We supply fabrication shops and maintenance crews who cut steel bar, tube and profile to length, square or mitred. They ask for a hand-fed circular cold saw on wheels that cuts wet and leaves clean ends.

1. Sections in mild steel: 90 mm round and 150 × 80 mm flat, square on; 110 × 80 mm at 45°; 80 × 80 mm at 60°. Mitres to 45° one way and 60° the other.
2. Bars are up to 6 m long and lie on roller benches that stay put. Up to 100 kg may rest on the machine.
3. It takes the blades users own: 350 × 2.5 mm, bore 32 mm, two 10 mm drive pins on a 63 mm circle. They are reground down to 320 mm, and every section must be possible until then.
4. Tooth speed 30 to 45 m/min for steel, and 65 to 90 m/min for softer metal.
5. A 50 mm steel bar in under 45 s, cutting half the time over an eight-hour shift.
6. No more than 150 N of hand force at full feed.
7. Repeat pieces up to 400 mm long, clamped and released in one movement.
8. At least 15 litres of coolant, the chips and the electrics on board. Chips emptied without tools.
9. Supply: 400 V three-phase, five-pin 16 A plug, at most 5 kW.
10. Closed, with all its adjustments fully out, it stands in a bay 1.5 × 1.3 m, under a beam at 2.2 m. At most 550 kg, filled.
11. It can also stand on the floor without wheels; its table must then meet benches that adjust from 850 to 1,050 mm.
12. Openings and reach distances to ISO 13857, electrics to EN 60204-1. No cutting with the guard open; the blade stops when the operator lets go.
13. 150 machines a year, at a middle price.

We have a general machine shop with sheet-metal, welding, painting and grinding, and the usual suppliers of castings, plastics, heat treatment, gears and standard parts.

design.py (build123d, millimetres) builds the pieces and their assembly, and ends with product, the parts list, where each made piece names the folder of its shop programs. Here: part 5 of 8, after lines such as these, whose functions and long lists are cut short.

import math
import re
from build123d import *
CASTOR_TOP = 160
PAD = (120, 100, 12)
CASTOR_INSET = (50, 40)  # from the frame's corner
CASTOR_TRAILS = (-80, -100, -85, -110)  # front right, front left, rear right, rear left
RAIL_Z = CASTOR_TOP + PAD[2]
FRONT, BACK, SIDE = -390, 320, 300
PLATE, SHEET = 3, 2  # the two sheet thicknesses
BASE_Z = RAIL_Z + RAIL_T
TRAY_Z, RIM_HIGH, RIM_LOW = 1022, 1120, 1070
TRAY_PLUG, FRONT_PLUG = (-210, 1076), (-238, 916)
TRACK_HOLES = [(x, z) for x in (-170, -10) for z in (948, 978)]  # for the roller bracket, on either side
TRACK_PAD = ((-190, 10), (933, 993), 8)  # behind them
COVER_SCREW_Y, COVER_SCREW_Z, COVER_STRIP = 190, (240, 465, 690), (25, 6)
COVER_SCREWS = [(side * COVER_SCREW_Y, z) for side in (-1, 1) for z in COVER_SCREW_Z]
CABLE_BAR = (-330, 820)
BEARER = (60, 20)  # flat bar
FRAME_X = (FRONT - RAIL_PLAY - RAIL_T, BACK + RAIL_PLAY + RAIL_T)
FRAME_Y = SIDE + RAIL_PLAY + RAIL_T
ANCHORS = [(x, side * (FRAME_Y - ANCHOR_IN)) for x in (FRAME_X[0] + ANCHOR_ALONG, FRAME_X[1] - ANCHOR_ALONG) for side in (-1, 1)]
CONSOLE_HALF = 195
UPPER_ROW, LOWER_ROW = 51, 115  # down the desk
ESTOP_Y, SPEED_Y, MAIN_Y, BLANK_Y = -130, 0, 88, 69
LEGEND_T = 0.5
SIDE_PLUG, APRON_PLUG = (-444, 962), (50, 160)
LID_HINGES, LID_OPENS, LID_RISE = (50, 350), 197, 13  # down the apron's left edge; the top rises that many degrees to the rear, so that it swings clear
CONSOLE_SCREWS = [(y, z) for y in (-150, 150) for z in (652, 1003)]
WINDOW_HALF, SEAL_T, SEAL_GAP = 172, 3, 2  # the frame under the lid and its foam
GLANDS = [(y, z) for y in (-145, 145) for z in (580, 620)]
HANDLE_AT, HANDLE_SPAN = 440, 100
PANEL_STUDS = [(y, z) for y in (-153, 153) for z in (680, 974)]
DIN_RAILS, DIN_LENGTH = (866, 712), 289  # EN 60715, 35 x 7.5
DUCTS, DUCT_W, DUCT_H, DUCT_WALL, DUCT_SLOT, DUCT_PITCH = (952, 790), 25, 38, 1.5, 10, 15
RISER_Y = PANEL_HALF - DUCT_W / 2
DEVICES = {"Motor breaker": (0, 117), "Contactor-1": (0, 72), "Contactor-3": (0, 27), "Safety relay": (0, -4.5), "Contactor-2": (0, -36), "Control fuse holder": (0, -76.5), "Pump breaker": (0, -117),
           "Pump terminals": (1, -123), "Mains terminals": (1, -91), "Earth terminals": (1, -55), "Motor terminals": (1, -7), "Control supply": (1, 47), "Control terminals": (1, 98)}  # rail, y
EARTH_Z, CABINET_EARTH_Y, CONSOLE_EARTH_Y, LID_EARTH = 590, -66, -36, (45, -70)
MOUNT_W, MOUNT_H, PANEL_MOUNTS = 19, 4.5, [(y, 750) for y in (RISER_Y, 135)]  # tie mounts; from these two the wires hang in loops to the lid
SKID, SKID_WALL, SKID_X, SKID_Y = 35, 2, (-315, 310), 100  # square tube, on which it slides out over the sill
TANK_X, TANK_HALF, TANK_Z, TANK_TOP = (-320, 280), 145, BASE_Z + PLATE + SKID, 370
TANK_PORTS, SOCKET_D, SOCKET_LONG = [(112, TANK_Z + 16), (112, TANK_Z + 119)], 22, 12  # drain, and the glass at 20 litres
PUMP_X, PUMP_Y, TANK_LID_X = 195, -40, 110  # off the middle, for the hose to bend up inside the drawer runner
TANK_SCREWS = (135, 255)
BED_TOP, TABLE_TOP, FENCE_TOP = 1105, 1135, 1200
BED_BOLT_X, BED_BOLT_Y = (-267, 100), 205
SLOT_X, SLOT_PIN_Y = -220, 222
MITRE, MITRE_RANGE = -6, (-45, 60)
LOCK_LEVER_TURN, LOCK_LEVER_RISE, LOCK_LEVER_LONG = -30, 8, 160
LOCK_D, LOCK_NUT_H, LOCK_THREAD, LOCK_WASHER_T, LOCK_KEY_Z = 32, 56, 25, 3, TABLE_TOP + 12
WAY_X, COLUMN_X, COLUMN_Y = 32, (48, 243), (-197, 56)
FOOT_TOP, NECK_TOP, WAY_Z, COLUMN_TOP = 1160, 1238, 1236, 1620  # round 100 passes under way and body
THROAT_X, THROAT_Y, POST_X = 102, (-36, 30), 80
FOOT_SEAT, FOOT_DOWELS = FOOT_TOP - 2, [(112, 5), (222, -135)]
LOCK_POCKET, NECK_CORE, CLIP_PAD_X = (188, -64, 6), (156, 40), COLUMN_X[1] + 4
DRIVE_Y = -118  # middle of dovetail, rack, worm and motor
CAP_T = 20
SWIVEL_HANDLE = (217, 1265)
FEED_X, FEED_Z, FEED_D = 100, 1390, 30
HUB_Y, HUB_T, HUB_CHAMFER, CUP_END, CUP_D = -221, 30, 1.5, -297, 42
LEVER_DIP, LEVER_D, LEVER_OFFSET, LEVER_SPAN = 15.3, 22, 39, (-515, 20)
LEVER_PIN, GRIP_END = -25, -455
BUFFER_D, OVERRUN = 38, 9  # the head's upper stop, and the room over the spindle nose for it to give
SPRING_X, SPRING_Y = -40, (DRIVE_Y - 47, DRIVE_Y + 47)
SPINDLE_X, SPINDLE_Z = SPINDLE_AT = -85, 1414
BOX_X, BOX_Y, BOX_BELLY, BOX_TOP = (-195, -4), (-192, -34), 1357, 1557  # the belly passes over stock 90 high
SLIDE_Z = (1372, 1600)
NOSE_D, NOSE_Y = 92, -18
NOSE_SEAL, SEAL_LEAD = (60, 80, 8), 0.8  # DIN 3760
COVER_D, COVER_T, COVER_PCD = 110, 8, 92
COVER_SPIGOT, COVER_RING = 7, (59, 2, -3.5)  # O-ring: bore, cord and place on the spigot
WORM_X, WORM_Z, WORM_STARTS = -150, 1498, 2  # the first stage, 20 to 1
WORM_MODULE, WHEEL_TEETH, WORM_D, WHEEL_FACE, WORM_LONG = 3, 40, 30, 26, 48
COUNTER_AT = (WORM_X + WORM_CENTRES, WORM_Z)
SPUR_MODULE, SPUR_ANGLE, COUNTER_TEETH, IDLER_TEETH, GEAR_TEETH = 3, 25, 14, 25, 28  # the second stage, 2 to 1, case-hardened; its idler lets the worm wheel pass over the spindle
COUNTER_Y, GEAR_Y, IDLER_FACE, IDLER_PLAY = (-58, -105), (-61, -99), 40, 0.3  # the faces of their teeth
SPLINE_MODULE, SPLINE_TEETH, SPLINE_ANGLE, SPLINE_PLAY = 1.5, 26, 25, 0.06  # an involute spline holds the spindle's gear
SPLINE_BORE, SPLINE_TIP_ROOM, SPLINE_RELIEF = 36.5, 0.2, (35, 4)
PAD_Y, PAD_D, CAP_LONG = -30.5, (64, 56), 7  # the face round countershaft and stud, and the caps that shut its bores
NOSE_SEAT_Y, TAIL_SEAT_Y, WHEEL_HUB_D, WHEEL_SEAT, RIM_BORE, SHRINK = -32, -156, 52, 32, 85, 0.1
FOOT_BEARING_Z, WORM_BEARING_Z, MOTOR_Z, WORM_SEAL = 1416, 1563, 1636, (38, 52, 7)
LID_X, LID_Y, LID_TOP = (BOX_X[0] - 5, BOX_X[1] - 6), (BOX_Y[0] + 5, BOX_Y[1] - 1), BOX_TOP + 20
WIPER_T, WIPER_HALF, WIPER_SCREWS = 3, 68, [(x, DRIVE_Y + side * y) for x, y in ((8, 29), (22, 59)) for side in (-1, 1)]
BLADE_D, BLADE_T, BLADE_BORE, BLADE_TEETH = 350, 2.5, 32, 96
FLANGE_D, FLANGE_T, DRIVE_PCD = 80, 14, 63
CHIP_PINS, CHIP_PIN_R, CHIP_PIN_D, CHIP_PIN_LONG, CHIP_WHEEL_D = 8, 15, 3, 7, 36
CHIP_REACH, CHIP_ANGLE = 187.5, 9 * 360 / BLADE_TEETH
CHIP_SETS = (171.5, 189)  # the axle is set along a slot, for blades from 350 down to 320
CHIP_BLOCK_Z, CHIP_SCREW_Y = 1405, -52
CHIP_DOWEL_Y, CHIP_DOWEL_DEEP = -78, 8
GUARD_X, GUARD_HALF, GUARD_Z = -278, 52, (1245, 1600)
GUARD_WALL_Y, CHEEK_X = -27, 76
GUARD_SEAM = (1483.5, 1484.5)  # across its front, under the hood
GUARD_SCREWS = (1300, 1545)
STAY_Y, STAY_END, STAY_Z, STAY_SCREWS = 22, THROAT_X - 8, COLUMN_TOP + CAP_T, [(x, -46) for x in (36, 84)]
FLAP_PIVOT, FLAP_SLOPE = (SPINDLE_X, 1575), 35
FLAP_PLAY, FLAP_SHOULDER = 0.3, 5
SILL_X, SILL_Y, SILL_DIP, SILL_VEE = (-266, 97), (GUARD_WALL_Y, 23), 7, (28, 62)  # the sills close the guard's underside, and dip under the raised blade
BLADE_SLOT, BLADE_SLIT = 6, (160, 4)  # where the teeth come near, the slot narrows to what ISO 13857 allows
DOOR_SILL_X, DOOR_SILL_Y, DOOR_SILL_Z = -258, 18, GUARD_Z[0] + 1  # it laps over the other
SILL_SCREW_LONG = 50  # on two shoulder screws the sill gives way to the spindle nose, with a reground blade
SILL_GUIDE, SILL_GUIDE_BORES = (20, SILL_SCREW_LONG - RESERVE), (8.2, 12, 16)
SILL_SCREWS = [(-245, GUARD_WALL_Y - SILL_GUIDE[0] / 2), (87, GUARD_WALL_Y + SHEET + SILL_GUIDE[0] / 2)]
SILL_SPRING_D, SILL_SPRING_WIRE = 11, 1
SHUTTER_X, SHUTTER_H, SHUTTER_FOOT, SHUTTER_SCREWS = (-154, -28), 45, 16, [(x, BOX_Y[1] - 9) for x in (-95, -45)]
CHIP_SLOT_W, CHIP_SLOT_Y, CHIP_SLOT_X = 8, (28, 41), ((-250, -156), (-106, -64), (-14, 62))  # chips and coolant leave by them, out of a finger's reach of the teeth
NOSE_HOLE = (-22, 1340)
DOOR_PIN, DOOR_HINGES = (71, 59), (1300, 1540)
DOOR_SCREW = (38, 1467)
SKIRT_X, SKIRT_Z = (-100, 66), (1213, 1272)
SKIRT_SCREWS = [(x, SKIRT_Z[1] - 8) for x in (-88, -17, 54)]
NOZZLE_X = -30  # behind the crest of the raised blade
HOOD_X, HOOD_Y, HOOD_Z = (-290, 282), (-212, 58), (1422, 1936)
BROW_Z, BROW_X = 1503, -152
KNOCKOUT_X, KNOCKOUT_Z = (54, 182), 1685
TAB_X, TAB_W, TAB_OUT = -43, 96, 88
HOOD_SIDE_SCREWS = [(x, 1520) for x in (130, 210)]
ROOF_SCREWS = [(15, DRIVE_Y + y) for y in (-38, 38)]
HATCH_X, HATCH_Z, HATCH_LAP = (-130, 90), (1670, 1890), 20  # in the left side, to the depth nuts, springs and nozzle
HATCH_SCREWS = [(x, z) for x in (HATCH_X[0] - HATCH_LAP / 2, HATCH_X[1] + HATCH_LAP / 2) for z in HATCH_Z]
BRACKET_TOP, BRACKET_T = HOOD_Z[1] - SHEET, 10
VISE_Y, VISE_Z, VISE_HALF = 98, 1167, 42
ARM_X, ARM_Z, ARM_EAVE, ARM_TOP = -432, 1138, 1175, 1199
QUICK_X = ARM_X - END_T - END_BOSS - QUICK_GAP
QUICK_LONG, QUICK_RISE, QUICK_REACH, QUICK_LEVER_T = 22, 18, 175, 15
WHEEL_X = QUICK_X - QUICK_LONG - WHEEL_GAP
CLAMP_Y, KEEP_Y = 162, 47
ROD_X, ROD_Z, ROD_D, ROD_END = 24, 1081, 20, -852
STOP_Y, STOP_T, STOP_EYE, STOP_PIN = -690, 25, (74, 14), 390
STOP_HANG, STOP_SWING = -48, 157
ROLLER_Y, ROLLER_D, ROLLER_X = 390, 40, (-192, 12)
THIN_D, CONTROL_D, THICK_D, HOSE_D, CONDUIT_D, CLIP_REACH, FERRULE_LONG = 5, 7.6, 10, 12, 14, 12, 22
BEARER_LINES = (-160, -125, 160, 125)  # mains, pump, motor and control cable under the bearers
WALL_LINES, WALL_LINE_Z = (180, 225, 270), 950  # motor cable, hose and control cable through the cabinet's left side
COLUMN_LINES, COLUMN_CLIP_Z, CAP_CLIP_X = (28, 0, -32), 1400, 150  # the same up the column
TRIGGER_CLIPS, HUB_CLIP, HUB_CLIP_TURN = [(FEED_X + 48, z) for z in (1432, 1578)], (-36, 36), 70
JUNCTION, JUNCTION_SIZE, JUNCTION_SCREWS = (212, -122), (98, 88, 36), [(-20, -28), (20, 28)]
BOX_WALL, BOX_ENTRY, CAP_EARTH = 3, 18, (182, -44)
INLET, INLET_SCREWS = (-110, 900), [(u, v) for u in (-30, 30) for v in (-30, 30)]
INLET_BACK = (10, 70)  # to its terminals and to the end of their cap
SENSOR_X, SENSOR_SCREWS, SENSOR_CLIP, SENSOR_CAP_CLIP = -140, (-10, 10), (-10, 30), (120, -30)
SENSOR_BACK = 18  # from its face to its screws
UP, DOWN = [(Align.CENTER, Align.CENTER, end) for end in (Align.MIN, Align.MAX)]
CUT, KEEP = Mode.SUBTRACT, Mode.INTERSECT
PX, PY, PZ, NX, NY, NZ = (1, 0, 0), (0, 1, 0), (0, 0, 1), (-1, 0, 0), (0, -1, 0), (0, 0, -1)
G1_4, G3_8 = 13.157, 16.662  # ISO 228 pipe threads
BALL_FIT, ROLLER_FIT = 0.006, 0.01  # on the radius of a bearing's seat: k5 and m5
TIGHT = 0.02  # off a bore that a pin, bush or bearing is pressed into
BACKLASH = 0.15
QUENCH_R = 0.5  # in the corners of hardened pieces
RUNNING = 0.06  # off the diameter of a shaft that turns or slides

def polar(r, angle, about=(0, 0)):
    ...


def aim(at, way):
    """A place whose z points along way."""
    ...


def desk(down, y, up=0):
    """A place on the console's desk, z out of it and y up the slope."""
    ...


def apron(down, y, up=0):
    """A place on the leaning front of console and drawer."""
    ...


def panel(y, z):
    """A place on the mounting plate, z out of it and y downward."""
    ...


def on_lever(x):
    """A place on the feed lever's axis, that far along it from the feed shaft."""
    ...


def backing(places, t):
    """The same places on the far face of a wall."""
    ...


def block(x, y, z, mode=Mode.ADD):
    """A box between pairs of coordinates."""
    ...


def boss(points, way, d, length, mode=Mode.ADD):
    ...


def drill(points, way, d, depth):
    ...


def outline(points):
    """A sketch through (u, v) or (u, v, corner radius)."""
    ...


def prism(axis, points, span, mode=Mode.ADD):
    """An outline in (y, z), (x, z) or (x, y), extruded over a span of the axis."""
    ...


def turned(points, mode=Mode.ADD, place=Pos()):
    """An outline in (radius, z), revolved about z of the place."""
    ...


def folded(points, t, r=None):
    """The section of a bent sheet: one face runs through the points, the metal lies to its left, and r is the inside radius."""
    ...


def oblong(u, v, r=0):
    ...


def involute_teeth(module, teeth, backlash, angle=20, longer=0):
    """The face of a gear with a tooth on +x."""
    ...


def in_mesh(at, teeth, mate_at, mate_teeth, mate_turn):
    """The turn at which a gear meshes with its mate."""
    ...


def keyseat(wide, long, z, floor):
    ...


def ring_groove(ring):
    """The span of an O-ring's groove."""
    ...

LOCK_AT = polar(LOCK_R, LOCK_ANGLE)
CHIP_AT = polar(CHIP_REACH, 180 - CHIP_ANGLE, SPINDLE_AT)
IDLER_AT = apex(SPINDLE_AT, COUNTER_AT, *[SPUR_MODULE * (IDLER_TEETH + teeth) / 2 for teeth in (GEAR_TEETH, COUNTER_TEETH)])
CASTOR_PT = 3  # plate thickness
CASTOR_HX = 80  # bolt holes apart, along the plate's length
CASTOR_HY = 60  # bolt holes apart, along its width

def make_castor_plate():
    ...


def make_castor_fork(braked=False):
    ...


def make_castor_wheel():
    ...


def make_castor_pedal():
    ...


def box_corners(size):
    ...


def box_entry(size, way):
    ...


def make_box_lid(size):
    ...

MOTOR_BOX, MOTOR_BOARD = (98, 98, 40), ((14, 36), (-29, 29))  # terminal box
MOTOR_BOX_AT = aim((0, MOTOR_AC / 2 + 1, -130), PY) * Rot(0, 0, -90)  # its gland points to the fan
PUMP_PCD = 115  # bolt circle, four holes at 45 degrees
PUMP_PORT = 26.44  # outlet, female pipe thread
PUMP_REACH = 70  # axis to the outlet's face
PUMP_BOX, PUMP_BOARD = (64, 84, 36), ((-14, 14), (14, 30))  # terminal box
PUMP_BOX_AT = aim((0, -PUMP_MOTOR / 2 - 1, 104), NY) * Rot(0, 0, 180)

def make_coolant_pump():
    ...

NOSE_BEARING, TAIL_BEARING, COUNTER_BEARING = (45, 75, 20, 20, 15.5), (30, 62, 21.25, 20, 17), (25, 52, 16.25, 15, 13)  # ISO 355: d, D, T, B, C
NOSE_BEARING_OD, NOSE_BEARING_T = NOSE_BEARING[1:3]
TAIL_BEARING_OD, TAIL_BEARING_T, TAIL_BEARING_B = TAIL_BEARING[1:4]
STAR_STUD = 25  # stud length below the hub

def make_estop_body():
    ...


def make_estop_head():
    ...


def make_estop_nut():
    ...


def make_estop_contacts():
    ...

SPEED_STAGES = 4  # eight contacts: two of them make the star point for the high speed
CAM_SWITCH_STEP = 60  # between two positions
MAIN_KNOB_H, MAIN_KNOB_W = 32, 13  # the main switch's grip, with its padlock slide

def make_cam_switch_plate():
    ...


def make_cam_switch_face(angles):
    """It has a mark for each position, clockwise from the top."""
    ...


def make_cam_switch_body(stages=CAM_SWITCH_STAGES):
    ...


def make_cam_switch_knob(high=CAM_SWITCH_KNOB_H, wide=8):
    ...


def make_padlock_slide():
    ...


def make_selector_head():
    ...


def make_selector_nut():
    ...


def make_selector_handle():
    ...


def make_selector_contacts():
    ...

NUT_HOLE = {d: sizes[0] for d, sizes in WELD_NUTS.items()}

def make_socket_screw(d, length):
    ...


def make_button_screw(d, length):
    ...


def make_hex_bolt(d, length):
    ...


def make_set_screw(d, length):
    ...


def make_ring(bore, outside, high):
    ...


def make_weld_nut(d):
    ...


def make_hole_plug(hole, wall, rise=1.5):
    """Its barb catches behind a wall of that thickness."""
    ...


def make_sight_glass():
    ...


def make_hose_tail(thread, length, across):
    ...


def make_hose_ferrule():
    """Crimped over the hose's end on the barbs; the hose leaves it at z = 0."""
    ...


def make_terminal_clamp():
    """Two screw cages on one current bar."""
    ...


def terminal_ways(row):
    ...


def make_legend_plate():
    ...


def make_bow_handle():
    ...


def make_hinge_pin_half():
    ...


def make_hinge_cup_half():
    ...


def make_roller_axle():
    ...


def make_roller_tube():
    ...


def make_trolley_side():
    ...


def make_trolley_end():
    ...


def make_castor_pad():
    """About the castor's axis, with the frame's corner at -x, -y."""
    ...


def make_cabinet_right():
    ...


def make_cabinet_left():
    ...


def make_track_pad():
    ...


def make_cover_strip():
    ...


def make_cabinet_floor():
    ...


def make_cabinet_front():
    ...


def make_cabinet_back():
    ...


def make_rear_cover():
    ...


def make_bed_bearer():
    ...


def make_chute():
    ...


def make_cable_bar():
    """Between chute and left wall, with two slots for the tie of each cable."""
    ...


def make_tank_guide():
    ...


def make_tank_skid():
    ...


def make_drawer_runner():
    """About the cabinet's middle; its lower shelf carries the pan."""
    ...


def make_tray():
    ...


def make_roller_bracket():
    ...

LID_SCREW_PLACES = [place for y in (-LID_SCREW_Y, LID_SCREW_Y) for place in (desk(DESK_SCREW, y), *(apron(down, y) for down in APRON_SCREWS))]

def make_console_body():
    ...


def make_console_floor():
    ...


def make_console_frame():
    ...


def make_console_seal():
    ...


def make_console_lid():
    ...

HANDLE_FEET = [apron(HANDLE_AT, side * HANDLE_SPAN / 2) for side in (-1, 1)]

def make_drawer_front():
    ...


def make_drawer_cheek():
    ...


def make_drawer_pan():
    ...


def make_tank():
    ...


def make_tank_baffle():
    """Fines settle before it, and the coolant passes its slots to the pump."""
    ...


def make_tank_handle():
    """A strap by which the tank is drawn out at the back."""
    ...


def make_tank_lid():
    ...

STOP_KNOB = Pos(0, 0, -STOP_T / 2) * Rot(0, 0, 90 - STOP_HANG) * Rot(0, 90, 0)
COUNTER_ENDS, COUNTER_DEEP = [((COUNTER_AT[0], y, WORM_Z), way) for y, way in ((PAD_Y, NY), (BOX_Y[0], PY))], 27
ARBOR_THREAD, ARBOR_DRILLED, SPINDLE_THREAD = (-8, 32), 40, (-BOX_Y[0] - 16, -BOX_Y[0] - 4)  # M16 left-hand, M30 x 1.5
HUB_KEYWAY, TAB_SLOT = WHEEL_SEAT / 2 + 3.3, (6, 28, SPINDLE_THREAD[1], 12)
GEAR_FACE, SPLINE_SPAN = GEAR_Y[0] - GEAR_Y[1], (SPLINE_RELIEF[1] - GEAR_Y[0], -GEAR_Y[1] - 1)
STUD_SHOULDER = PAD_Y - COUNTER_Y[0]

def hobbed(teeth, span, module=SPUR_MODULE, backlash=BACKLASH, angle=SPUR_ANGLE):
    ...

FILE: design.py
def spline_bore():
    with BuildSketch(mode=Mode.PRIVATE) as section:
        add(involute_teeth(SPLINE_MODULE, SPLINE_TEETH, 0, SPLINE_ANGLE, SPLINE_TIP_ROOM))
        Circle(SPLINE_BORE / 2)
    return section.sketch


def make_spindle_gear():
    with BuildPart() as gear:
        extrude(involute_teeth(SPUR_MODULE, GEAR_TEETH, BACKLASH, SPUR_ANGLE), GEAR_FACE, dir=PZ)
        prism("z", spline_bore(), (0, GEAR_FACE), CUT)
    return gear.part


def spindle_blank():
    """z = 0 is the blade's middle plane; z runs into the gearbox."""
    face, nose, shoulder, (front, back), (thread, end) = BLADE_T / 2, -NOSE_SEAT_Y, -GEAR_Y[0], SPLINE_SPAN, SPINDLE_THREAD
    land, seat, relief, crest = NOSE_SEAL[0] / 2, NOSE_BEARING[0] / 2, SPLINE_RELIEF[0] / 2, SPLINE_MODULE * (SPLINE_TEETH / 2 + 1)
    with BuildPart(mode=Mode.PRIVATE) as blank:
        turned([(8, ARBOR_THREAD[0]), (15, ARBOR_THREAD[0]), (BLADE_BORE / 2 - 0.01, ARBOR_THREAD[0] + 1), (BLADE_BORE / 2 - 0.01, face), (FLANGE_D / 2, face), (FLANGE_D / 2, 14), (FLANGE_D / 2 - 2, 16),  # saw arbor 32
                (land, 16), (land, nose - 5), (land - 1.5, nose - 2), (seat + 4, nose - 2), (seat + 4, nose),  # a taper leads the seal's lip on, and a puller grips in the gap behind the cone
                (seat + ROLLER_FIT, nose), (seat + ROLLER_FIT, nose + NOSE_BEARING_T + 1), (seat - 0.25, nose + NOSE_BEARING_T + 2), (seat - 0.25, shoulder),
                (relief, shoulder), (relief, front), (crest, front), (crest, back - 1), (crest - 1, back), (15 + ROLLER_FIT, back),
                (15 + ROLLER_FIT, thread - 3), (13.8, thread - 3), (13.8, thread), (15, thread), (15, end - 1), (14, end), (0, end), (0, ARBOR_DRILLED), (7, ARBOR_DRILLED - 4.2),
                (7, ARBOR_THREAD[1]), (8, ARBOR_THREAD[1])])
    return blank.part


def make_spindle():
    with BuildPart() as spindle:
        add(spindle_blank())
        hobbed(SPLINE_TEETH, SPLINE_SPAN, SPLINE_MODULE, SPLINE_PLAY, SPLINE_ANGLE)
        drill([(0, side * DRIVE_PCD / 2, BLADE_T / 2) for side in (-1, 1)], PZ, 10 - TIGHT, 10)
        keyseat(*TAB_SLOT)
    return spindle.part


SPACER_LONG, SPACER_D, SPACER_FLANGE = GEAR_Y[1] - (TAIL_SEAT_Y - TAIL_BEARING_T + TAIL_BEARING_B), 36, (48, 4)


def make_spindle_spacer():
    """Ground to length to set the bearings' preload."""
    with BuildPart() as spacer:
        Cylinder(SPACER_D / 2, SPACER_LONG, align=UP)
        boss([(0, 0, 0)], PZ, *SPACER_FLANGE)
        Hole(TAIL_BEARING[0] / 2 + 0.05)
    return spacer.part


def make_bearing_cover():
    spigot = (TAIL_BEARING_OD - RUNNING) / 2
    with BuildPart() as cover:
        turned([(0, 0), (26, 0), (26, -COVER_SPIGOT), (spigot - 0.5, -COVER_SPIGOT), (spigot, 1 - COVER_SPIGOT), (spigot, 0), (COVER_D / 2, 0), (COVER_D / 2, COVER_T - 1), (COVER_D / 2 - 1, COVER_T), (0, COVER_T)])
        turned(oblong((COVER_RING[0] / 2, spigot), ring_groove(COVER_RING)), CUT)
        with Locations((0, 0, COVER_T)), PolarLocations(COVER_PCD / 2, 4, 45):
            CounterBoreHole(3.3, 5.5, 4)
    return cover.part


def make_blade_flange():
    with BuildPart() as flange:
        turned([(BLADE_BORE / 2 + 0.02, 0.5), (24, 0.5), (24, 0), (FLANGE_D / 2, 0), (FLANGE_D / 2, FLANGE_T - 4), (FLANGE_D / 2 - 4, FLANGE_T), (8.5, FLANGE_T), (8.5, 7.5), (BLADE_BORE / 2 + 0.02, 7.5)])
        drill([(0, side * DRIVE_PCD / 2, 0) for side in (-1, 1)], PZ, 10.2, FLANGE_T)
    return flange.part


# Chip wheel

CHIP_ARM_Y, CHIP_BLOCK_T, CHIP_NECK, CHIP_WHEEL_Z = (-20, -16), 12, (4, -31), (0.1, 9.9)
CHIP_WASHER_T, CHIP_SLOT = 1.6, [polar(reach, 180 - CHIP_ANGLE, SPINDLE_AT) for reach in CHIP_SETS]


def chip_block_blank():
    with BuildPart(mode=Mode.PRIVATE) as blank:
        prism("x", [(-98, CHIP_BLOCK_Z - 14, 5), (CHIP_ARM_Y[0], CHIP_BLOCK_Z - 14), (CHIP_ARM_Y[0], CHIP_BLOCK_Z + 14), (-98, CHIP_BLOCK_Z + 14, 5)], (BOX_X[0] - CHIP_BLOCK_T, BOX_X[0]))
    return blank.part


def make_chip_block():
    with BuildPart() as bar:
        add(chip_block_blank())
        block((BOX_X[0] - CHIP_BLOCK_T, BOX_X[0] - CHIP_NECK[0]), (CHIP_NECK[1], CHIP_ARM_Y[0]), (CHIP_BLOCK_Z - 14, CHIP_BLOCK_Z + 14), CUT)  # runs in the guard's slit
        drill([(BOX_X[0], CHIP_SCREW_Y, CHIP_BLOCK_Z)], NX, 9, CHIP_BLOCK_T)
        drill([(BOX_X[0], CHIP_DOWEL_Y, CHIP_BLOCK_Z)], NX, 6, CHIP_DOWEL_DEEP)
    return bar.part


def make_chip_arm():
    (u, v), (x, z) = CHIP_SLOT
    with BuildPart() as arm:
        prism("y", [(BOX_X[0] + 4, CHIP_BLOCK_Z - 18, 3), (BOX_X[0] + 4, CHIP_BLOCK_Z + 18, 10), (u + 13, v + 5, 8), (x - 4, z + 16, 8), (x - 17, z - 3, 8), (BOX_X[0] - 16, CHIP_BLOCK_Z + 12, 10),
                    (BOX_X[0] - 16, CHIP_BLOCK_Z - 18, 3)], CHIP_ARM_Y)
        with BuildSketch(Plane.XZ):
            SlotCenterPoint(((u + x) / 2, (v + z) / 2), (x, z), 6.4)
        extrude(amount=-CHIP_ARM_Y[0], mode=CUT)
    return arm.part


def make_chip_wheel():
    """The blade turns it by its pins, which push the chips out of the gullets; it is changed with the blade's pitch."""
    with BuildPart() as wheel:
        turned(oblong((5, CHIP_WHEEL_D / 2), CHIP_WHEEL_Z))
        with Locations((0, 0, CHIP_WHEEL_Z[1])), PolarLocations(CHIP_PIN_R, CHIP_PINS):
            Cylinder(CHIP_PIN_D / 2, CHIP_PIN_LONG, align=UP)
        fillet(wheel.edges().filter_by(GeomType.CIRCLE).group_by(SortBy.RADIUS)[0].group_by(Axis.Z)[0], QUENCH_R)
    return wheel.part


# Blade guard

GUARD_IN = GUARD_WALL_Y + SHEET
CHEEK_Y = THROAT_Y[1] - 4
GUARD_CHIN = (1267, -262)  # where the nose folds under, and how far back
SILL_UNDER = GUARD_Z[0] - SHEET
SILL_SPRING = (GUARD_Z[0] + SILL_GUIDE[1] - SILL_GUIDE_BORES[2], GUARD_Z[0] + SILL_SCREW_LONG)


def guard_front(span):
    prism("z", folded([(GUARD_X, GUARD_HALF), (GUARD_X, -GUARD_HALF), (-209, -GUARD_HALF)], SHEET), span)
    block((GUARD_X, GUARD_X + SHEET), (GUARD_HALF - 1, GUARD_HALF), (DOOR_SCREW[1] - 15, GUARD_Z[1]), CUT)  # clears the bend of the door's tab


def make_guard_nose():
    z0, (chin_z, chin_x), side = GUARD_Z[0], GUARD_CHIN, (-GUARD_HALF, SHEET - GUARD_HALF)
    with BuildPart() as nose:
        guard_front((chin_z + 3, GUARD_SEAM[0]))
        prism("y", folded([(GUARD_X, chin_z + 3), (GUARD_X, chin_z), (chin_x, z0 + 3)], SHEET), (2 * SHEET - GUARD_HALF, GUARD_HALF))
        prism("y", [(GUARD_X + 2 * SHEET, chin_z + 3), (GUARD_X + 2 * SHEET, chin_z - 4), (chin_x, z0 + 3), (-226, z0 + 3), (-226, chin_z + 3)], side)
        prism("y", [(-226, z0), (-200, z0), (-200, 1448), (-226, 1428, 6)], side, CUT)  # the chip block passes here
        drill([(GUARD_X, *DOOR_SCREW)], PX, NUT_HOLE[6], SHEET)
        drill([(GUARD_X, *NOSE_HOLE)], PX, 4, SHEET)
    return nose.part


def make_guard_brow():
    with BuildPart() as brow:
        guard_front((GUARD_SEAM[1], GUARD_Z[1]))
        prism("y", [(-200, 1503), (-200, GUARD_Z[1]), (-226, GUARD_Z[1]), (-226, 1523, 6)], (-GUARD_HALF, SHEET - GUARD_HALF), CUT)  # the motor passes here
        block((GUARD_X, GUARD_X + SHEET), (GUARD_WALL_Y, STAY_Y), (GUARD_Z[1], STAY_Z + SHEET))  # shuts the stay's end
    return brow.part

def make_guard_wall():
    (z0, z1), half, slit = GUARD_Z, NOSE_D / 2 + 3, (BOX_X[0] - CHIP_NECK[0] - 1.5, BOX_X[0] + 1.5)
    arch = SPINDLE_Z + NOSE_D / 2 + OVERRUN
    with BuildPart() as wall:
        prism("y", [(GUARD_X + SHEET, STAY_Z), (GUARD_X + SHEET, GUARD_CHIN[0] + 2), (GUARD_CHIN[1] + 3, z0 + 3), (slit[0], z0 + 3, 2), (slit[0], 1430, 3), (slit[1], 1430, 3), (slit[1], z0, 2),
                    (SPINDLE_X - half - 8, z0, 3), (SPINDLE_X - half - 8, arch, 40), (SPINDLE_X + half, arch, 40), (SPINDLE_X + half, z0, 8), (THROAT_X, z0), (THROAT_X, z1),
                    (STAY_END, STAY_Z)], (GUARD_WALL_Y, GUARD_IN))
        drill([(FLAP_PIVOT[0], GUARD_WALL_Y, FLAP_PIVOT[1])], PY, 5, SHEET)
    return wall.part


RIM_SCREWS = [(x, y, GUARD_Z[1]) for x, y in [*[(SENSOR_X + x, GUARD_HALF - 20) for x in SENSOR_SCREWS], (SENSOR_CLIP[0], SENSOR_CLIP[1] + CLIP_REACH)]]


def make_guard_rim():
    z0, z1 = GUARD_Z
    with BuildPart() as rim:
        prism("y", folded([(THROAT_X, z0), (THROAT_X, z1), (GUARD_X + SHEET, z1)], PLATE), (GUARD_IN, GUARD_HALF))
        block((CHEEK_X + SHEET, THROAT_X), (CHEEK_Y + SHEET, GUARD_HALF), GUARD_Z, CUT)
        drill([(THROAT_X, 0, z) for z in GUARD_SCREWS], NX, 9, PLATE)
        drill([(NOZZLE_X, 0, z1)], NZ, 13.5, PLATE)
        drill(RIM_SCREWS, NZ, 4, PLATE)  # M4
    return rim.part


def make_guard_stay():
    """With wall and rim it makes a closed beam along the guard's top, which is screwed to the column's cap."""
    top, (x, y) = STAY_Z + PLATE, STAY_SCREWS[0]
    with BuildPart() as stay:
        prism("x", folded([(STAY_Y, GUARD_Z[1]), (STAY_Y, top), (GUARD_WALL_Y, top)], PLATE), (GUARD_X + SHEET, STAY_END))
        prism("z", [(x - 22, GUARD_WALL_Y), (x - 9, y - 10, 5), (STAY_END, y - 10, 5), (STAY_END, GUARD_WALL_Y)], (STAY_Z, top))
        drill([(*at, top) for at in STAY_SCREWS], NZ, 9, PLATE)
        with BuildSketch(Plane.XY.offset(top)), Locations((NOZZLE_X, -2)):  # to the nozzle
            SlotOverall(60, 24)
        extrude(amount=-PLATE, mode=CUT)
    return stay.part


def make_guard_cheek():
    with BuildPart() as cheek:
        prism("z", folded([(CHEEK_X, DOOR_PIN[1] + 4), (CHEEK_X, CHEEK_Y), (THROAT_X - PLATE, CHEEK_Y)], SHEET), (GUARD_Z[0], GUARD_Z[1] - 2 * PLATE))
    return cheek.part


def flap_ramp(side, *lengths):
    """Points along the edge that rests on the spindle nose, about the pivot."""
    touch = polar(NOSE_D / 2, side * FLAP_SLOPE - 90, (0, SPINDLE_Z - FLAP_PIVOT[1]))
    return [polar(side * length, side * FLAP_SLOPE, touch) for length in lengths]


def make_guard_flap():
    """Hangs from its pivot, hooks round the spindle nose and covers the slot below it."""
    (tip, heel), bottom = flap_ramp(1, -100, 32), SILL_UNDER - FLAP_PIVOT[1]
    with BuildPart() as flap:
        prism("z", [(-22, 6, 8), (heel[0], -85, 30), (*heel, 20), (*tip, 6), (-50, bottom, 4), (41, bottom, 4), (43, bottom + 45, 10), (heel[0] + 30, heel[1] - 40, 30), (heel[0] + 30, -70, 40), (4, 20, 10)], (0, SHEET))
        Cylinder(-bottom, 2 * SHEET, mode=KEEP)  # it swings over the sill's dip
        Hole(4.15)
    return flap.part


def make_guard_leaf():
    """Hooks round the nose from the front, and covers the corner that the flap leaves."""
    tip, heel = flap_ramp(-1, -26, 28)
    with BuildPart() as leaf:
        prism("z", [(22, 6, 8), (-4, 20, 10), (heel[0] - 24, -85, 40), (heel[0] - 12, -230, 30), (heel[0] - 6, -256, 4), (tip[0] - 3, tip[1] - 14, 6), (*tip, 6), (*heel, 20), (heel[0], -100, 30)], (0, SHEET))
        Hole(4.15)
    return leaf.part


def make_guard_shutter():
    """Stands on the gearbox, and keeps the wall's slot shut above it at the deepest stroke."""
    y = BOX_Y[1] + SHEET
    with BuildPart() as shutter:
        prism("x", folded([(BOX_Y[1] - SHUTTER_FOOT, LID_TOP), (y, LID_TOP), (y, LID_TOP + SHUTTER_H)], SHEET), SHUTTER_X)
        drill([(*at, LID_TOP) for at in SHUTTER_SCREWS], PZ, 5.5, SHEET)
    return shutter.part


def sill_line(start, end, z):
    flat, slope = SILL_VEE
    return [(start, z), (SPINDLE_X - slope, z), (SPINDLE_X - flat, z - SILL_DIP), (SPINDLE_X + flat, z - SILL_DIP), (SPINDLE_X + slope, z), (end, z)]


def guard_sill_blank():
    x, y = SILL_SCREWS[0]
    with BuildPart(mode=Mode.PRIVATE) as sill:
        prism("y", folded(sill_line(*SILL_X, SILL_UNDER), SHEET), SILL_Y)
        prism("z", [(x - 10, SILL_Y[0]), (x - 10, y - 10, 5), (x + 10, y - 10, 5), (x + 10, SILL_Y[0])], (SILL_UNDER, GUARD_Z[0]))
        with BuildSketch(Plane.XY.offset(GUARD_Z[0])), Locations((SPINDLE_X, 0)):
            SlotOverall(BLADE_D, BLADE_SLOT)
            Rectangle(BLADE_SLIT[0], BLADE_SLOT, mode=CUT)
        extrude(amount=-SILL_DIP - SHEET, mode=CUT)
        drill([(*at, SILL_UNDER) for at in SILL_SCREWS], PZ, 6.6, SHEET)
    return sill.part


def make_guard_sill():
    """It lies all round the blade; two springs draw it up against the wall's edge."""
    with BuildPart() as sill:
        add(guard_sill_blank())
        with Locations((SPINDLE_X, 0, SILL_UNDER)):
            Box(*BLADE_SLIT, 2 * SILL_DIP, mode=CUT)
    return sill.part


def make_sill_guide():
    with BuildPart() as guide:
        add(make_ring(SILL_GUIDE_BORES[0], *SILL_GUIDE))
        drill([(0, 0, SILL_GUIDE[1])], NZ, *SILL_GUIDE_BORES[1:])
    return guide.part


def make_sill_spring():
    return make_ring(SILL_SPRING_D - 2 * SILL_SPRING_WIRE, SILL_SPRING_D, SILL_SPRING[1] - SILL_SPRING[0])


def make_door_sill():
    with BuildPart() as sill:
        prism("y", folded(sill_line(DOOR_SILL_X, DOOR_PIN[0] + 1, DOOR_SILL_Z), SHEET), (DOOR_SILL_Y, GUARD_HALF))
        with BuildSketch(Plane.XY.offset(DOOR_SILL_Z + SHEET)):
            for start, end in CHIP_SLOT_X:
                with Locations(*[((start + end) / 2, y) for y in CHIP_SLOT_Y]):
                    SlotOverall(end - start, CHIP_SLOT_W)
        extrude(amount=-SILL_DIP - SHEET, mode=CUT)
    return sill.part


def make_guard_door():
    x, y = GUARD_X - SHEET, GUARD_HALF + SHEET
    front, rear, top = GUARD_X + SHEET, DOOR_PIN[0] + 1, GUARD_Z[1]
    with BuildPart() as door:
        prism("y", [(front, top, 5), (front, SPINDLE_Z), (GUARD_X, SPINDLE_Z - 10), (GUARD_X, GUARD_CHIN[0], 5), *sill_line(GUARD_CHIN[1], rear, DOOR_SILL_Z), (rear, top, 5)],
              (GUARD_HALF, y))  # its lower half shuts against the nose
        prism("z", folded([(GUARD_X + 20, y), (x, y), (x, DOOR_SCREW[0] - 9)], SHEET, 1), (DOOR_SCREW[1] - 12, DOOR_SCREW[1] + 24))
        block((SENSOR_X - 23, SENSOR_X + 23), (GUARD_HALF, y), (top - 3 * SHEET, top), CUT)
        prism("x", folded([(y + 27, top), (GUARD_HALF, top), (GUARD_HALF, top - 10)], SHEET), (SENSOR_X - 20, SENSOR_X + 20))  # shelf for the interlock's magnet
        drill([(SENSOR_X + u, y + SENSOR_BACK, top) for u in SENSOR_SCREWS], NZ, NUT_HOLE[4], SHEET)
        drill([(x, *DOOR_SCREW)], PX, 7, SHEET)
        drill([(u, y, z) for u, z in SKIRT_SCREWS], NY, NUT_HOLE[4], SHEET)
    return door.part


def make_door_strip(bottom):
    with BuildPart() as strip:
        prism("y", oblong(SKIRT_X, (bottom, SKIRT_Z[1]), 3), (0, SHEET))
        drill([(x, 0, z) for x, z in SKIRT_SCREWS], PY, 4.5, SHEET)
    return strip.part


def make_splash_skirt():
    return make_door_strip(SKIRT_Z[0])


def make_skirt_bar():
    return make_door_strip(SKIRT_Z[1] - 16)


# Hood

def make_hood_front():
    """Front and right side."""
    (x0, x1), (y0, y1), (z0, z1), slit = HOOD_X, HOOD_Y, HOOD_Z, 2
    with BuildPart() as hood:
        prism("z", folded([(x0, y1 - SHEET), (x0, y0), (x1 - SHEET, y0)], SHEET), (z0, z1 - SHEET))
        prism("y", [(x0, z0), (BROW_X, z0), (x0 + 2 * SHEET, BROW_Z), (x0, BROW_Z)], HOOD_Y, CUT)
        for x in KNOCKOUT_X:  # a knock-out, held at its upper corners
            block((x - slit / 2, x + slit / 2), (y0, y0 + SHEET), (z0, KNOCKOUT_Z - 4), CUT)
        block((KNOCKOUT_X[0] + 6, KNOCKOUT_X[1] - 6), (y0, y0 + SHEET), (KNOCKOUT_Z - slit / 2, KNOCKOUT_Z + slit / 2), CUT)
    return hood.part


def make_hood_back():
    """Back and left side, cut away for the guard's door."""
    (x0, x1), (y0, y1), (z0, z1) = HOOD_X, HOOD_Y, HOOD_Z
    with BuildPart() as hood:
        prism("z", folded([(x1, y0), (x1, y1), (x0, y1)], SHEET), (z0, z1 - SHEET))
        prism("y", [(x0, z0), (POST_X + 2, z0), (POST_X + 2, GUARD_Z[1] + 14, 6), (x0, GUARD_Z[1] + 14)], (y1 - SHEET, y1), CUT)
        drill([(x, y1, z) for x, z in HOOD_SIDE_SCREWS], NY, 9, SHEET)
        prism("y", oblong(HATCH_X, HATCH_Z, 12), (y1 - SHEET, y1), CUT)
        drill([(x, y1, z) for x, z in HATCH_SCREWS], NY, NUT_HOLE[5], SHEET)
    return hood.part


def make_hood_hatch():
    with BuildPart() as hatch:
        prism("y", oblong(*[(low - HATCH_LAP, high + HATCH_LAP) for low, high in (HATCH_X, HATCH_Z)], 6), (HOOD_Y[1], HOOD_Y[1] + SHEET))
        drill([(x, HOOD_Y[1], z) for x, z in HATCH_SCREWS], PY, 5.5, SHEET)
    return hatch.part


def make_hood_roof():
    with BuildPart() as roof:
        with BuildSketch(Plane.XY.offset(BRACKET_TOP)):
            add(outline(oblong(HOOD_X, HOOD_Y, 2 * SHEET)))
            with Locations((WORM_X - 25, DRIVE_Y)), GridLocations(14, 72, 10, 2):  # air for the motor
                SlotOverall(64, 7, rotation=90, mode=CUT)
            with Locations(*ROOF_SCREWS):
                Circle(4.5, mode=CUT)
            with Locations(*[(SPRING_X, y) for y in SPRING_Y]):  # round the heads of the springs' screws
                Circle(10, mode=CUT)
        extrude(amount=SHEET)
    return roof.part


def make_hood_tab():
    with BuildPart() as tab:
        prism("z", oblong((-TAB_W / 2, TAB_W / 2), (-TAB_OUT, 30), 3), (0, PLATE))
        drill([(0, 40 - TAB_OUT, 0)], PZ, 38, PLATE)
        drill([(*polar(42, 45 + 90 * k, (0, 40 - TAB_OUT)), 0) for k in range(4)], PZ, 5.5, PLATE)
    return tab.part


if __name__ == "__main__":
    corners = [(FRAME_X[0], -FRAME_Y), (FRAME_X[1], -FRAME_Y), (FRAME_X[1], FRAME_Y), (FRAME_X[0], FRAME_Y)]
    rails = [Pos(x, y, RAIL_Z) * Rot(0, 0, 90 * k) for k, (x, y) in enumerate(corners)]
    castors = [Pos(x, side * (FRAME_Y - CASTOR_INSET[1]), CASTOR_TOP) for x in (FRAME_X[0] + CASTOR_INSET[0], FRAME_X[1] - CASTOR_INSET[0]) for side in (-1, 1)]
    pads = [p * Pos(0, 0, PAD[2] / 2) * Rot(*turn) for p, turn in zip(castors, ((0, 0, 0), (180, 0, 0), (0, 180, 0), (0, 0, 180)))]
    forks = [p * Rot(0, 0, trail - 180) for p, trail in zip(castors, CASTOR_TRAILS)]
    castor_bolts = [p * Pos(x * CASTOR_HX / 2, y * CASTOR_HY / 2, -CASTOR_PT) * Rot(180, 0, 0) for p in castors for x in (-1, 1) for y in (-1, 1)]
    pump = Pos(PUMP_X, PUMP_Y, TANK_TOP + 2 * PLATE) * Rot(0, 0, 90)
    roller = aim((ROLLER_X[0], ROLLER_Y, TABLE_TOP - ROLLER_D / 2), PX)
    estop, selector = desk(LOWER_ROW, ESTOP_Y, LEGEND_T), desk(UPPER_ROW, 0, LEGEND_T)
    main_switch, speed_switch = desk(LOWER_ROW, MAIN_Y), desk(LOWER_ROW, SPEED_Y)
    lid_hinges = [apron(down, CONSOLE_HALF + 5, -SHEET - 5) * Rot(-90, 0, 0) for down in LID_HINGES]
    tie_mounts = [panel(*PANEL_MOUNTS[0]), *backing([apron(120, 130), apron(120, 155), *[p * Rot(0, 0, 90) for p in (apron(22, 88), apron(22, 0), desk(80, 115), desk(80, 35), desk(80, -45))]], SHEET),
                  panel(*PANEL_MOUNTS[1])]
    devices = {name: panel(y, DIN_RAILS[rail]) for name, (rail, y) in DEVICES.items()}
    ducts, risers = [panel(0, z) for z in DUCTS], [panel(side * RISER_Y, sum(DUCTS) / 2) * Rot(0, 0, 90 * side) for side in (-1, 1)]
    panel_studs = [aim((FRONT - SHEET, y, z), NX) for y, z in PANEL_STUDS]
    console_screws = [aim((FRONT - SHEET, y, z), NX) for y, z in CONSOLE_SCREWS]
    cover_screws = [aim((BACK + SHEET, y, z), PX) for y, z in COVER_SCREWS]
    tank_screws = [aim((x, side * (TANK_HALF + PLATE), TANK_TOP - 12), (0, side, 0)) for side in (-1, 1) for x in TANK_SCREWS]
    tank_ports = [aim((TANK_X[1] + SOCKET_LONG, *at), PX) for at in TANK_PORTS]
    pump_screws = [pump * Pos(*polar(PUMP_PCD / 2, 45 + 90 * k), 10) for k in range(4)]
    vise = Pos(0, VISE_Y, 0)
    handwheel = aim((WHEEL_X, VISE_Y, VISE_Z), NX)
    quick = aim((QUICK_X, VISE_Y, VISE_Z), NX) * Rot(0, 0, QUICK_RISE)
    clamp_lever = Pos(SLOT_X, CLAMP_Y, ARM_Z + 24) * Rot(0, 0, 178)
    stop = aim((ROD_X, STOP_Y, ROD_Z), NY) * Rot(0, 0, STOP_HANG)
    stop_knob = stop * STOP_KNOB * Pos(0, 0, ROD_D / 2 + STAR_STUD)
    head = Rot(0, 0, MITRE)
    lock = head * Pos(*LOCK_AT, FOOT_SEAT + LOCK_WASHER_T) * Rot(0, 0, LOCK_LEVER_TURN)
    swivel = head * aim((SWIVEL_HANDLE[0], COLUMN_Y[0], SWIVEL_HANDLE[1]), NY)
    feed = head * aim((FEED_X, 0, FEED_Z), NY)
    hub = feed * Pos(0, 0, -HUB_Y) * Rot(0, 0, LEVER_DIP)
    lever = hub * Pos(0, LEVER_OFFSET, HUB_T / 2)
    grip = lever * on_lever(GRIP_END)
    spindle, stud, counter = [head * aim((x, y, z), NY) for (x, z), y in ((SPINDLE_AT, 0), (IDLER_AT, PAD_Y), (COUNTER_AT, 0))]
    idler_turn = in_mesh(IDLER_AT, IDLER_TEETH, SPINDLE_AT, GEAR_TEETH, 0)
    counter_turn = in_mesh(COUNTER_AT, COUNTER_TEETH, IDLER_AT, IDLER_TEETH, idler_turn)
    idler, countershaft = stud * Pos(0, 0, STUD_SHOULDER + IDLER_PLAY) * Rot(0, 0, idler_turn), counter * Rot(0, 0, counter_turn)
    counter_ends = [head * aim(*mouth) for mouth in COUNTER_ENDS]
    nose_bearing = spindle * Pos(0, 0, NOSE_BEARING_T - NOSE_SEAT_Y) * Rot(180, 0, 0)
    tail_bearing = spindle * Pos(0, 0, -TAIL_SEAT_Y)
    flange = spindle * Pos(0, 0, -BLADE_T / 2) * Rot(180, 0, 0)
    retainer = head * Pos(0, 0, SLIDE_Z[0] - WIPER_T + 0.4)
    worm = head * Pos(WORM_X, DRIVE_Y, 0)
    worm_turned = worm * Rot(0, 0, counter_turn * WHEEL_TEETH / WORM_STARTS)
    motor, rotor = [place * Pos(0, 0, MOTOR_Z) * Rot(0, 180, 0) for place in (worm, worm_turned)]
    chip_wheel = head * aim((CHIP_AT[0], CHIP_ARM_Y[1] + CHIP_WASHER_T, CHIP_AT[1]), PY) * Rot(0, 0, CHIP_ANGLE)
    flap, leaf = [head * aim((FLAP_PIVOT[0], GUARD_IN + k * (SHEET + FLAP_PLAY), FLAP_PIVOT[1]), NY) for k in (1, 2)]
    sill_screws = [head * Pos(*at, GUARD_Z[0]) for at in SILL_SCREWS]
    hinges = [head * Pos(*DOOR_PIN, z) for z in DOOR_HINGES]
    door_screw = head * aim((GUARD_X - SHEET, *DOOR_SCREW), NX)
    hatch_screws = [head * aim((x, HOOD_Y[1] + SHEET, z), PY) for x, z in HATCH_SCREWS]
    junction = head * Pos(*JUNCTION, COLUMN_TOP + CAP_T)
    sensor = head * Pos(SENSOR_X, GUARD_HALF - 2, GUARD_Z[1])
    magnet = head * Pos(SENSOR_X, GUARD_HALF + SHEET, GUARD_Z[1]) * Rot(0, 0, 180)
    magnet_screws = [magnet * Pos(x, -SENSOR_BACK, 8) for x in SENSOR_SCREWS]
    nozzle, pump_tail = head * Pos(NOZZLE_X, 0, GUARD_Z[1]), pump * aim((PUMP_REACH, 0, 16 + PUMP_PORT / 2), PX)
    inlet = aim((BACK, *INLET), PX)
    motor_gland, valve, control_gland = [aim((x, SIDE, WALL_LINE_Z), PY) * Rot(0, 0, 180) for x in WALL_LINES]
    hose_ends = [pump_tail * Pos(0, 0, 28), valve * aim((0, 0, -32), NZ), valve * Pos(0, 0, 58), nozzle * Pos(0, 0, 28)]
    console_glands = [aim((FRONT, y, z), PX) for y, z in GLANDS]
    under = [[Location(Plane((x, y, TRAY_Z - BEARER[1]), (0, -y, 0), NZ)) for x in BED_BOLT_X] for y in BEARER_LINES]
    behind = [[head * aim((CLIP_PAD_X, y, COLUMN_CLIP_Z), PX), head * Pos(CAP_CLIP_X, y, COLUMN_TOP + CAP_T) * Rot(0, 0, 90)] for y in COLUMN_LINES]
    motor_box, pump_box = motor * Rot(0, 0, -90) * MOTOR_BOX_AT, pump * PUMP_BOX_AT
    holders = {"Gland": [*console_glands[:3], motor_gland, *backing([inlet], INLET_BACK[1]), pump_box * box_entry(PUMP_BOX, NY), motor_box * box_entry(MOTOR_BOX, NX)],
               "Small gland": [console_glands[3], junction * box_entry(JUNCTION_SIZE, PY)], "Conduit gland": [control_gland], "Mini gland": [junction * box_entry(JUNCTION_SIZE, way) for way in (NX, NY)],
               "Cable clip": under[0] + under[1] + under[2] + behind[0], "Hose clip": behind[1], "Control clip": under[3], "Conduit clip": behind[2][:1],
               "Small clip": [head * Pos(*SENSOR_CLIP, GUARD_Z[1]) * Rot(0, 0, 90), head * Pos(*SENSOR_CAP_CLIP, COLUMN_TOP + CAP_T), *[head * aim((x, COLUMN_Y[0], z), NY) for x, z in TRIGGER_CLIPS],
                              hub * aim((*HUB_CLIP, 0), NZ) * Rot(0, 0, HUB_CLIP_TURN)]}
    column_clips = [pair[0] for pair in behind] + [pair[1] for pair in behind[:2]] + holders["Small clip"][:4]
    inlet_screws = [inlet * Pos(u, v, 5) for u, v in INLET_SCREWS]
    flap_pivot = head * aim((FLAP_PIVOT[0], GUARD_IN, FLAP_PIVOT[1]), PY)
    skirt_screws = [head * aim((x, GUARD_HALF + 3 * SHEET, z), PY) for x, z in SKIRT_SCREWS]
    earth_studs = [aim((FRONT, CABINET_EARTH_Y, EARTH_Z), NX), aim((FRONT - SHEET, CONSOLE_EARTH_Y, EARTH_Z), NX), *backing([apron(*LID_EARTH)], SHEET), head * Pos(*CAP_EARTH, COLUMN_TOP + CAP_T)]
    spring_axes = [head * Pos(SPRING_X, y) for y in SPRING_Y]

    def many(places, piece):
        return [place * piece for place in places]

    def lid_screws(place, size):
        return [place * Pos(*corner, size[2] + BOX_WALL) for corner in box_corners(size)]

    def terminal_clamps(row):
        return many([devices[f"{row} terminals"] * way for way in terminal_ways(row)], make_terminal_clamp())

    assembly = Compound(children=[
        *many(rails[0::2], make_trolley_side()),  # Trolley side
        *many(rails[1::2], make_trolley_end()),  # Trolley end
        *many([aim((x, y, RAIL_Z), NZ) for x, y in ANCHORS], make_weld_nut(10)),  # Trolley nut
        *many(pads, make_castor_pad()),  # Castor pad
        *many(castors[:2], make_castor_plate()),  # Castor plate
        *many(forks[:2], make_castor_fork()),  # Castor fork
        *many(forks[:2], make_castor_wheel()),  # Castor wheel
        *many(castors[2:], make_castor_plate()),  # Brake castor plate
        *many(forks[2:], make_castor_fork(True)),  # Brake castor fork
        *many(forks[2:], make_castor_wheel()),  # Brake castor wheel
        *many(forks[2:], make_castor_pedal()),  # Brake castor pedal
        *many(castor_bolts, make_hex_bolt(8, 12)),  # Castor bolt
        make_cabinet_floor(),  # Cabinet floor-1
        make_cabinet_right(),  # Cabinet right-1
        make_cabinet_left(),  # Cabinet left-1
        make_cabinet_front(),  # Cabinet front-1
        make_cabinet_back(),  # Cabinet back-1
        *many([Pos(x, 0, TRAY_Z) for x in BED_BOLT_X], make_bed_bearer()),  # Bed bearer
        *many([Pos((FRONT + BACK) / 2, 0, 0) * Rot(0, 0, turn) for turn in (0, 180)], make_drawer_runner()),  # Drawer runner
        make_chute(),  # Chute-1
        *many([Pos(CABLE_BAR[0], 0, CABLE_BAR[1]) * Rot(0, 0, turn) for turn in (180, 0)], make_cable_bar()),  # Cable bar
        make_tank_guide(),  # Tank guide-1
        *many([Pos(0, side * SKID_Y, TANK_Z - SKID / 2) for side in (-1, 1)], make_tank_skid()),  # Tank skid
        *many([Pos(0, y, 0) for y in (PLATE - SIDE, SIDE - PLATE - TRACK_PAD[2])], make_track_pad()),  # Track pad
        *many([Pos(BACK - PLATE, side * COVER_SCREW_Y, 0) for side in (-1, 1)], make_cover_strip()),  # Cover strip
        *many(backing(console_screws, SHEET + PLATE), make_weld_nut(6)),  # Console nut
        *many(backing(inlet_screws, 5 + PLATE), make_weld_nut(5)),  # Inlet nut
        make_tray(),  # Tray-1
        *many([Pos(x, y, BASE_Z + PLATE) for x, y in ANCHORS], make_hex_bolt(10, 16)),  # Floor bolt
        aim((TRAY_PLUG[0], -SIDE, TRAY_PLUG[1]), NY) * make_hole_plug(25, PLATE),  # Tray plug-1
        aim((FRONT, *FRONT_PLUG), NX) * make_hole_plug(22, PLATE),  # Cabinet plug-1
        make_rear_cover(),  # Rear cover-1
        *many(cover_screws, make_button_screw(6, 12)),  # Rear cover screw
        make_roller_bracket(),  # Roller bracket-1
        *many([aim((x, SIDE + PLATE, z), PY) for x, z in TRACK_HOLES], make_socket_screw(6, 16)),  # Roller bracket screw
        roller * make_roller_axle(),  # Roller axle-1
        roller * make_roller_tube(),  # Roller tube-1
        *many([roller * aim((0, 0, -PLATE), NZ), roller * Pos(0, 0, ROLLER_X[1] - ROLLER_X[0] + PLATE)], make_button_screw(8, 16)),  # Roller screw
        make_tank(),  # Tank-1
        *many(backing(tank_ports, 0), make_ring(G3_8, SOCKET_D, SOCKET_LONG)),  # Tank socket
        tank_ports[0] * make_set_screw(G3_8, 10),  # Tank drain plug-1
        tank_ports[1] * make_sight_glass(),  # Tank glass-1
        make_tank_baffle(),  # Tank baffle-1
        make_tank_handle(),  # Tank handle-1
        make_tank_lid(),  # Tank lid-1
        *many(tank_screws, make_button_screw(5, 10)),  # Tank screw
        *many(backing(tank_screws, PLATE + SHEET), make_weld_nut(5)),  # Tank nut
        pump * make_coolant_pump(),  # Coolant pump-1
        *many(pump_screws, make_socket_screw(6, 20)),  # Pump screw
        *many(backing(pump_screws, 10 + PLATE), make_weld_nut(6)),  # Pump nut
        pump_box * make_box_lid(PUMP_BOX),  # Pump box lid-1
        *many(lid_screws(pump_box, PUMP_BOX), make_button_screw(4, 12)),  # Pump box screw

        pump_tail * make_hose_tail(PUMP_PORT, 12, 30),  # Pump hose tail-1
        *many(hose_ends, make_hose_ferrule()),  # Hose ferrule
        make_drawer_pan(),  # Drawer pan-1
        make_drawer_front(),  # Drawer front-1
        *many([Pos(0, y, 0) for y in (-CONSOLE_HALF, CONSOLE_HALF - SHEET)], make_drawer_cheek()),  # Drawer cheek
        apron(HANDLE_AT, 0) * make_bow_handle(),  # Drawer handle-1
        *many([p * aim((0, 0, -SHEET), NZ) for p in HANDLE_FEET], make_button_screw(6, 12)),  # Handle screw
        make_console_body(),  # Console body-1
        make_console_floor(),  # Console floor-1
        make_console_frame(),  # Console frame-1
        make_console_seal(),  # Console seal-1
        *many(backing(LID_SCREW_PLACES, 2 * SHEET + SEAL_GAP), make_weld_nut(5)),  # Console lid nut
        *many(console_screws, make_button_screw(6, 12)),  # Console screw
        make_console_lid(),  # Console lid-1
        *many(lid_hinges, make_hinge_pin_half()),  # Lid hinge pin half
        *many(lid_hinges, make_hinge_cup_half()),  # Lid hinge cup half
        *many(LID_SCREW_PLACES, make_button_screw(5, 12)),  # Console lid screw
        aim((SIDE_PLUG[0], -CONSOLE_HALF, SIDE_PLUG[1]), NY) * make_hole_plug(25, SHEET, 5),  # Console plug-1
        *many([desk(UPPER_ROW, -BLANK_Y), desk(UPPER_ROW, BLANK_Y), apron(*APRON_PLUG)], make_hole_plug(22, SHEET, 4)),  # Blanking plug
        desk(LOWER_ROW, ESTOP_Y) * make_ring(22.3, 60, LEGEND_T),  # Emergency stop disc-1
        estop * make_estop_body(),  # Emergency stop body-1
        estop * make_estop_head(),  # Emergency stop head-1
        estop * make_estop_nut(),  # Emergency stop nut-1
        estop * make_estop_contacts(),  # Emergency stop contacts-1
        desk(UPPER_ROW, 0) * make_legend_plate(),  # Legend plate-1
        selector * make_selector_head(),  # Coolant selector head-1
        selector * make_selector_handle(),  # Coolant selector handle-1
        selector * make_selector_nut(),  # Coolant selector nut-1
        selector * make_selector_contacts(),  # Coolant selector contacts-1
        main_switch * make_cam_switch_plate(),  # Main switch plate-1
        main_switch * make_cam_switch_body(),  # Main switch body-1
        main_switch * make_cam_switch_face((0, CAM_SWITCH_STEP)),  # Main switch face-1
        main_switch * make_cam_switch_knob(MAIN_KNOB_H, MAIN_KNOB_W),  # Main switch knob-1
        main_switch * make_padlock_slide(),  # Main switch hasp-1
        speed_switch * make_cam_switch_plate(),  # Speed switch plate-1
        speed_switch * make_cam_switch_body(SPEED_STAGES),  # Speed switch body-1
        speed_switch * make_cam_switch_face((-CAM_SWITCH_STEP, 0, CAM_SWITCH_STEP)),  # Speed switch face-1
        speed_switch * make_cam_switch_knob(),  # Speed switch knob-1
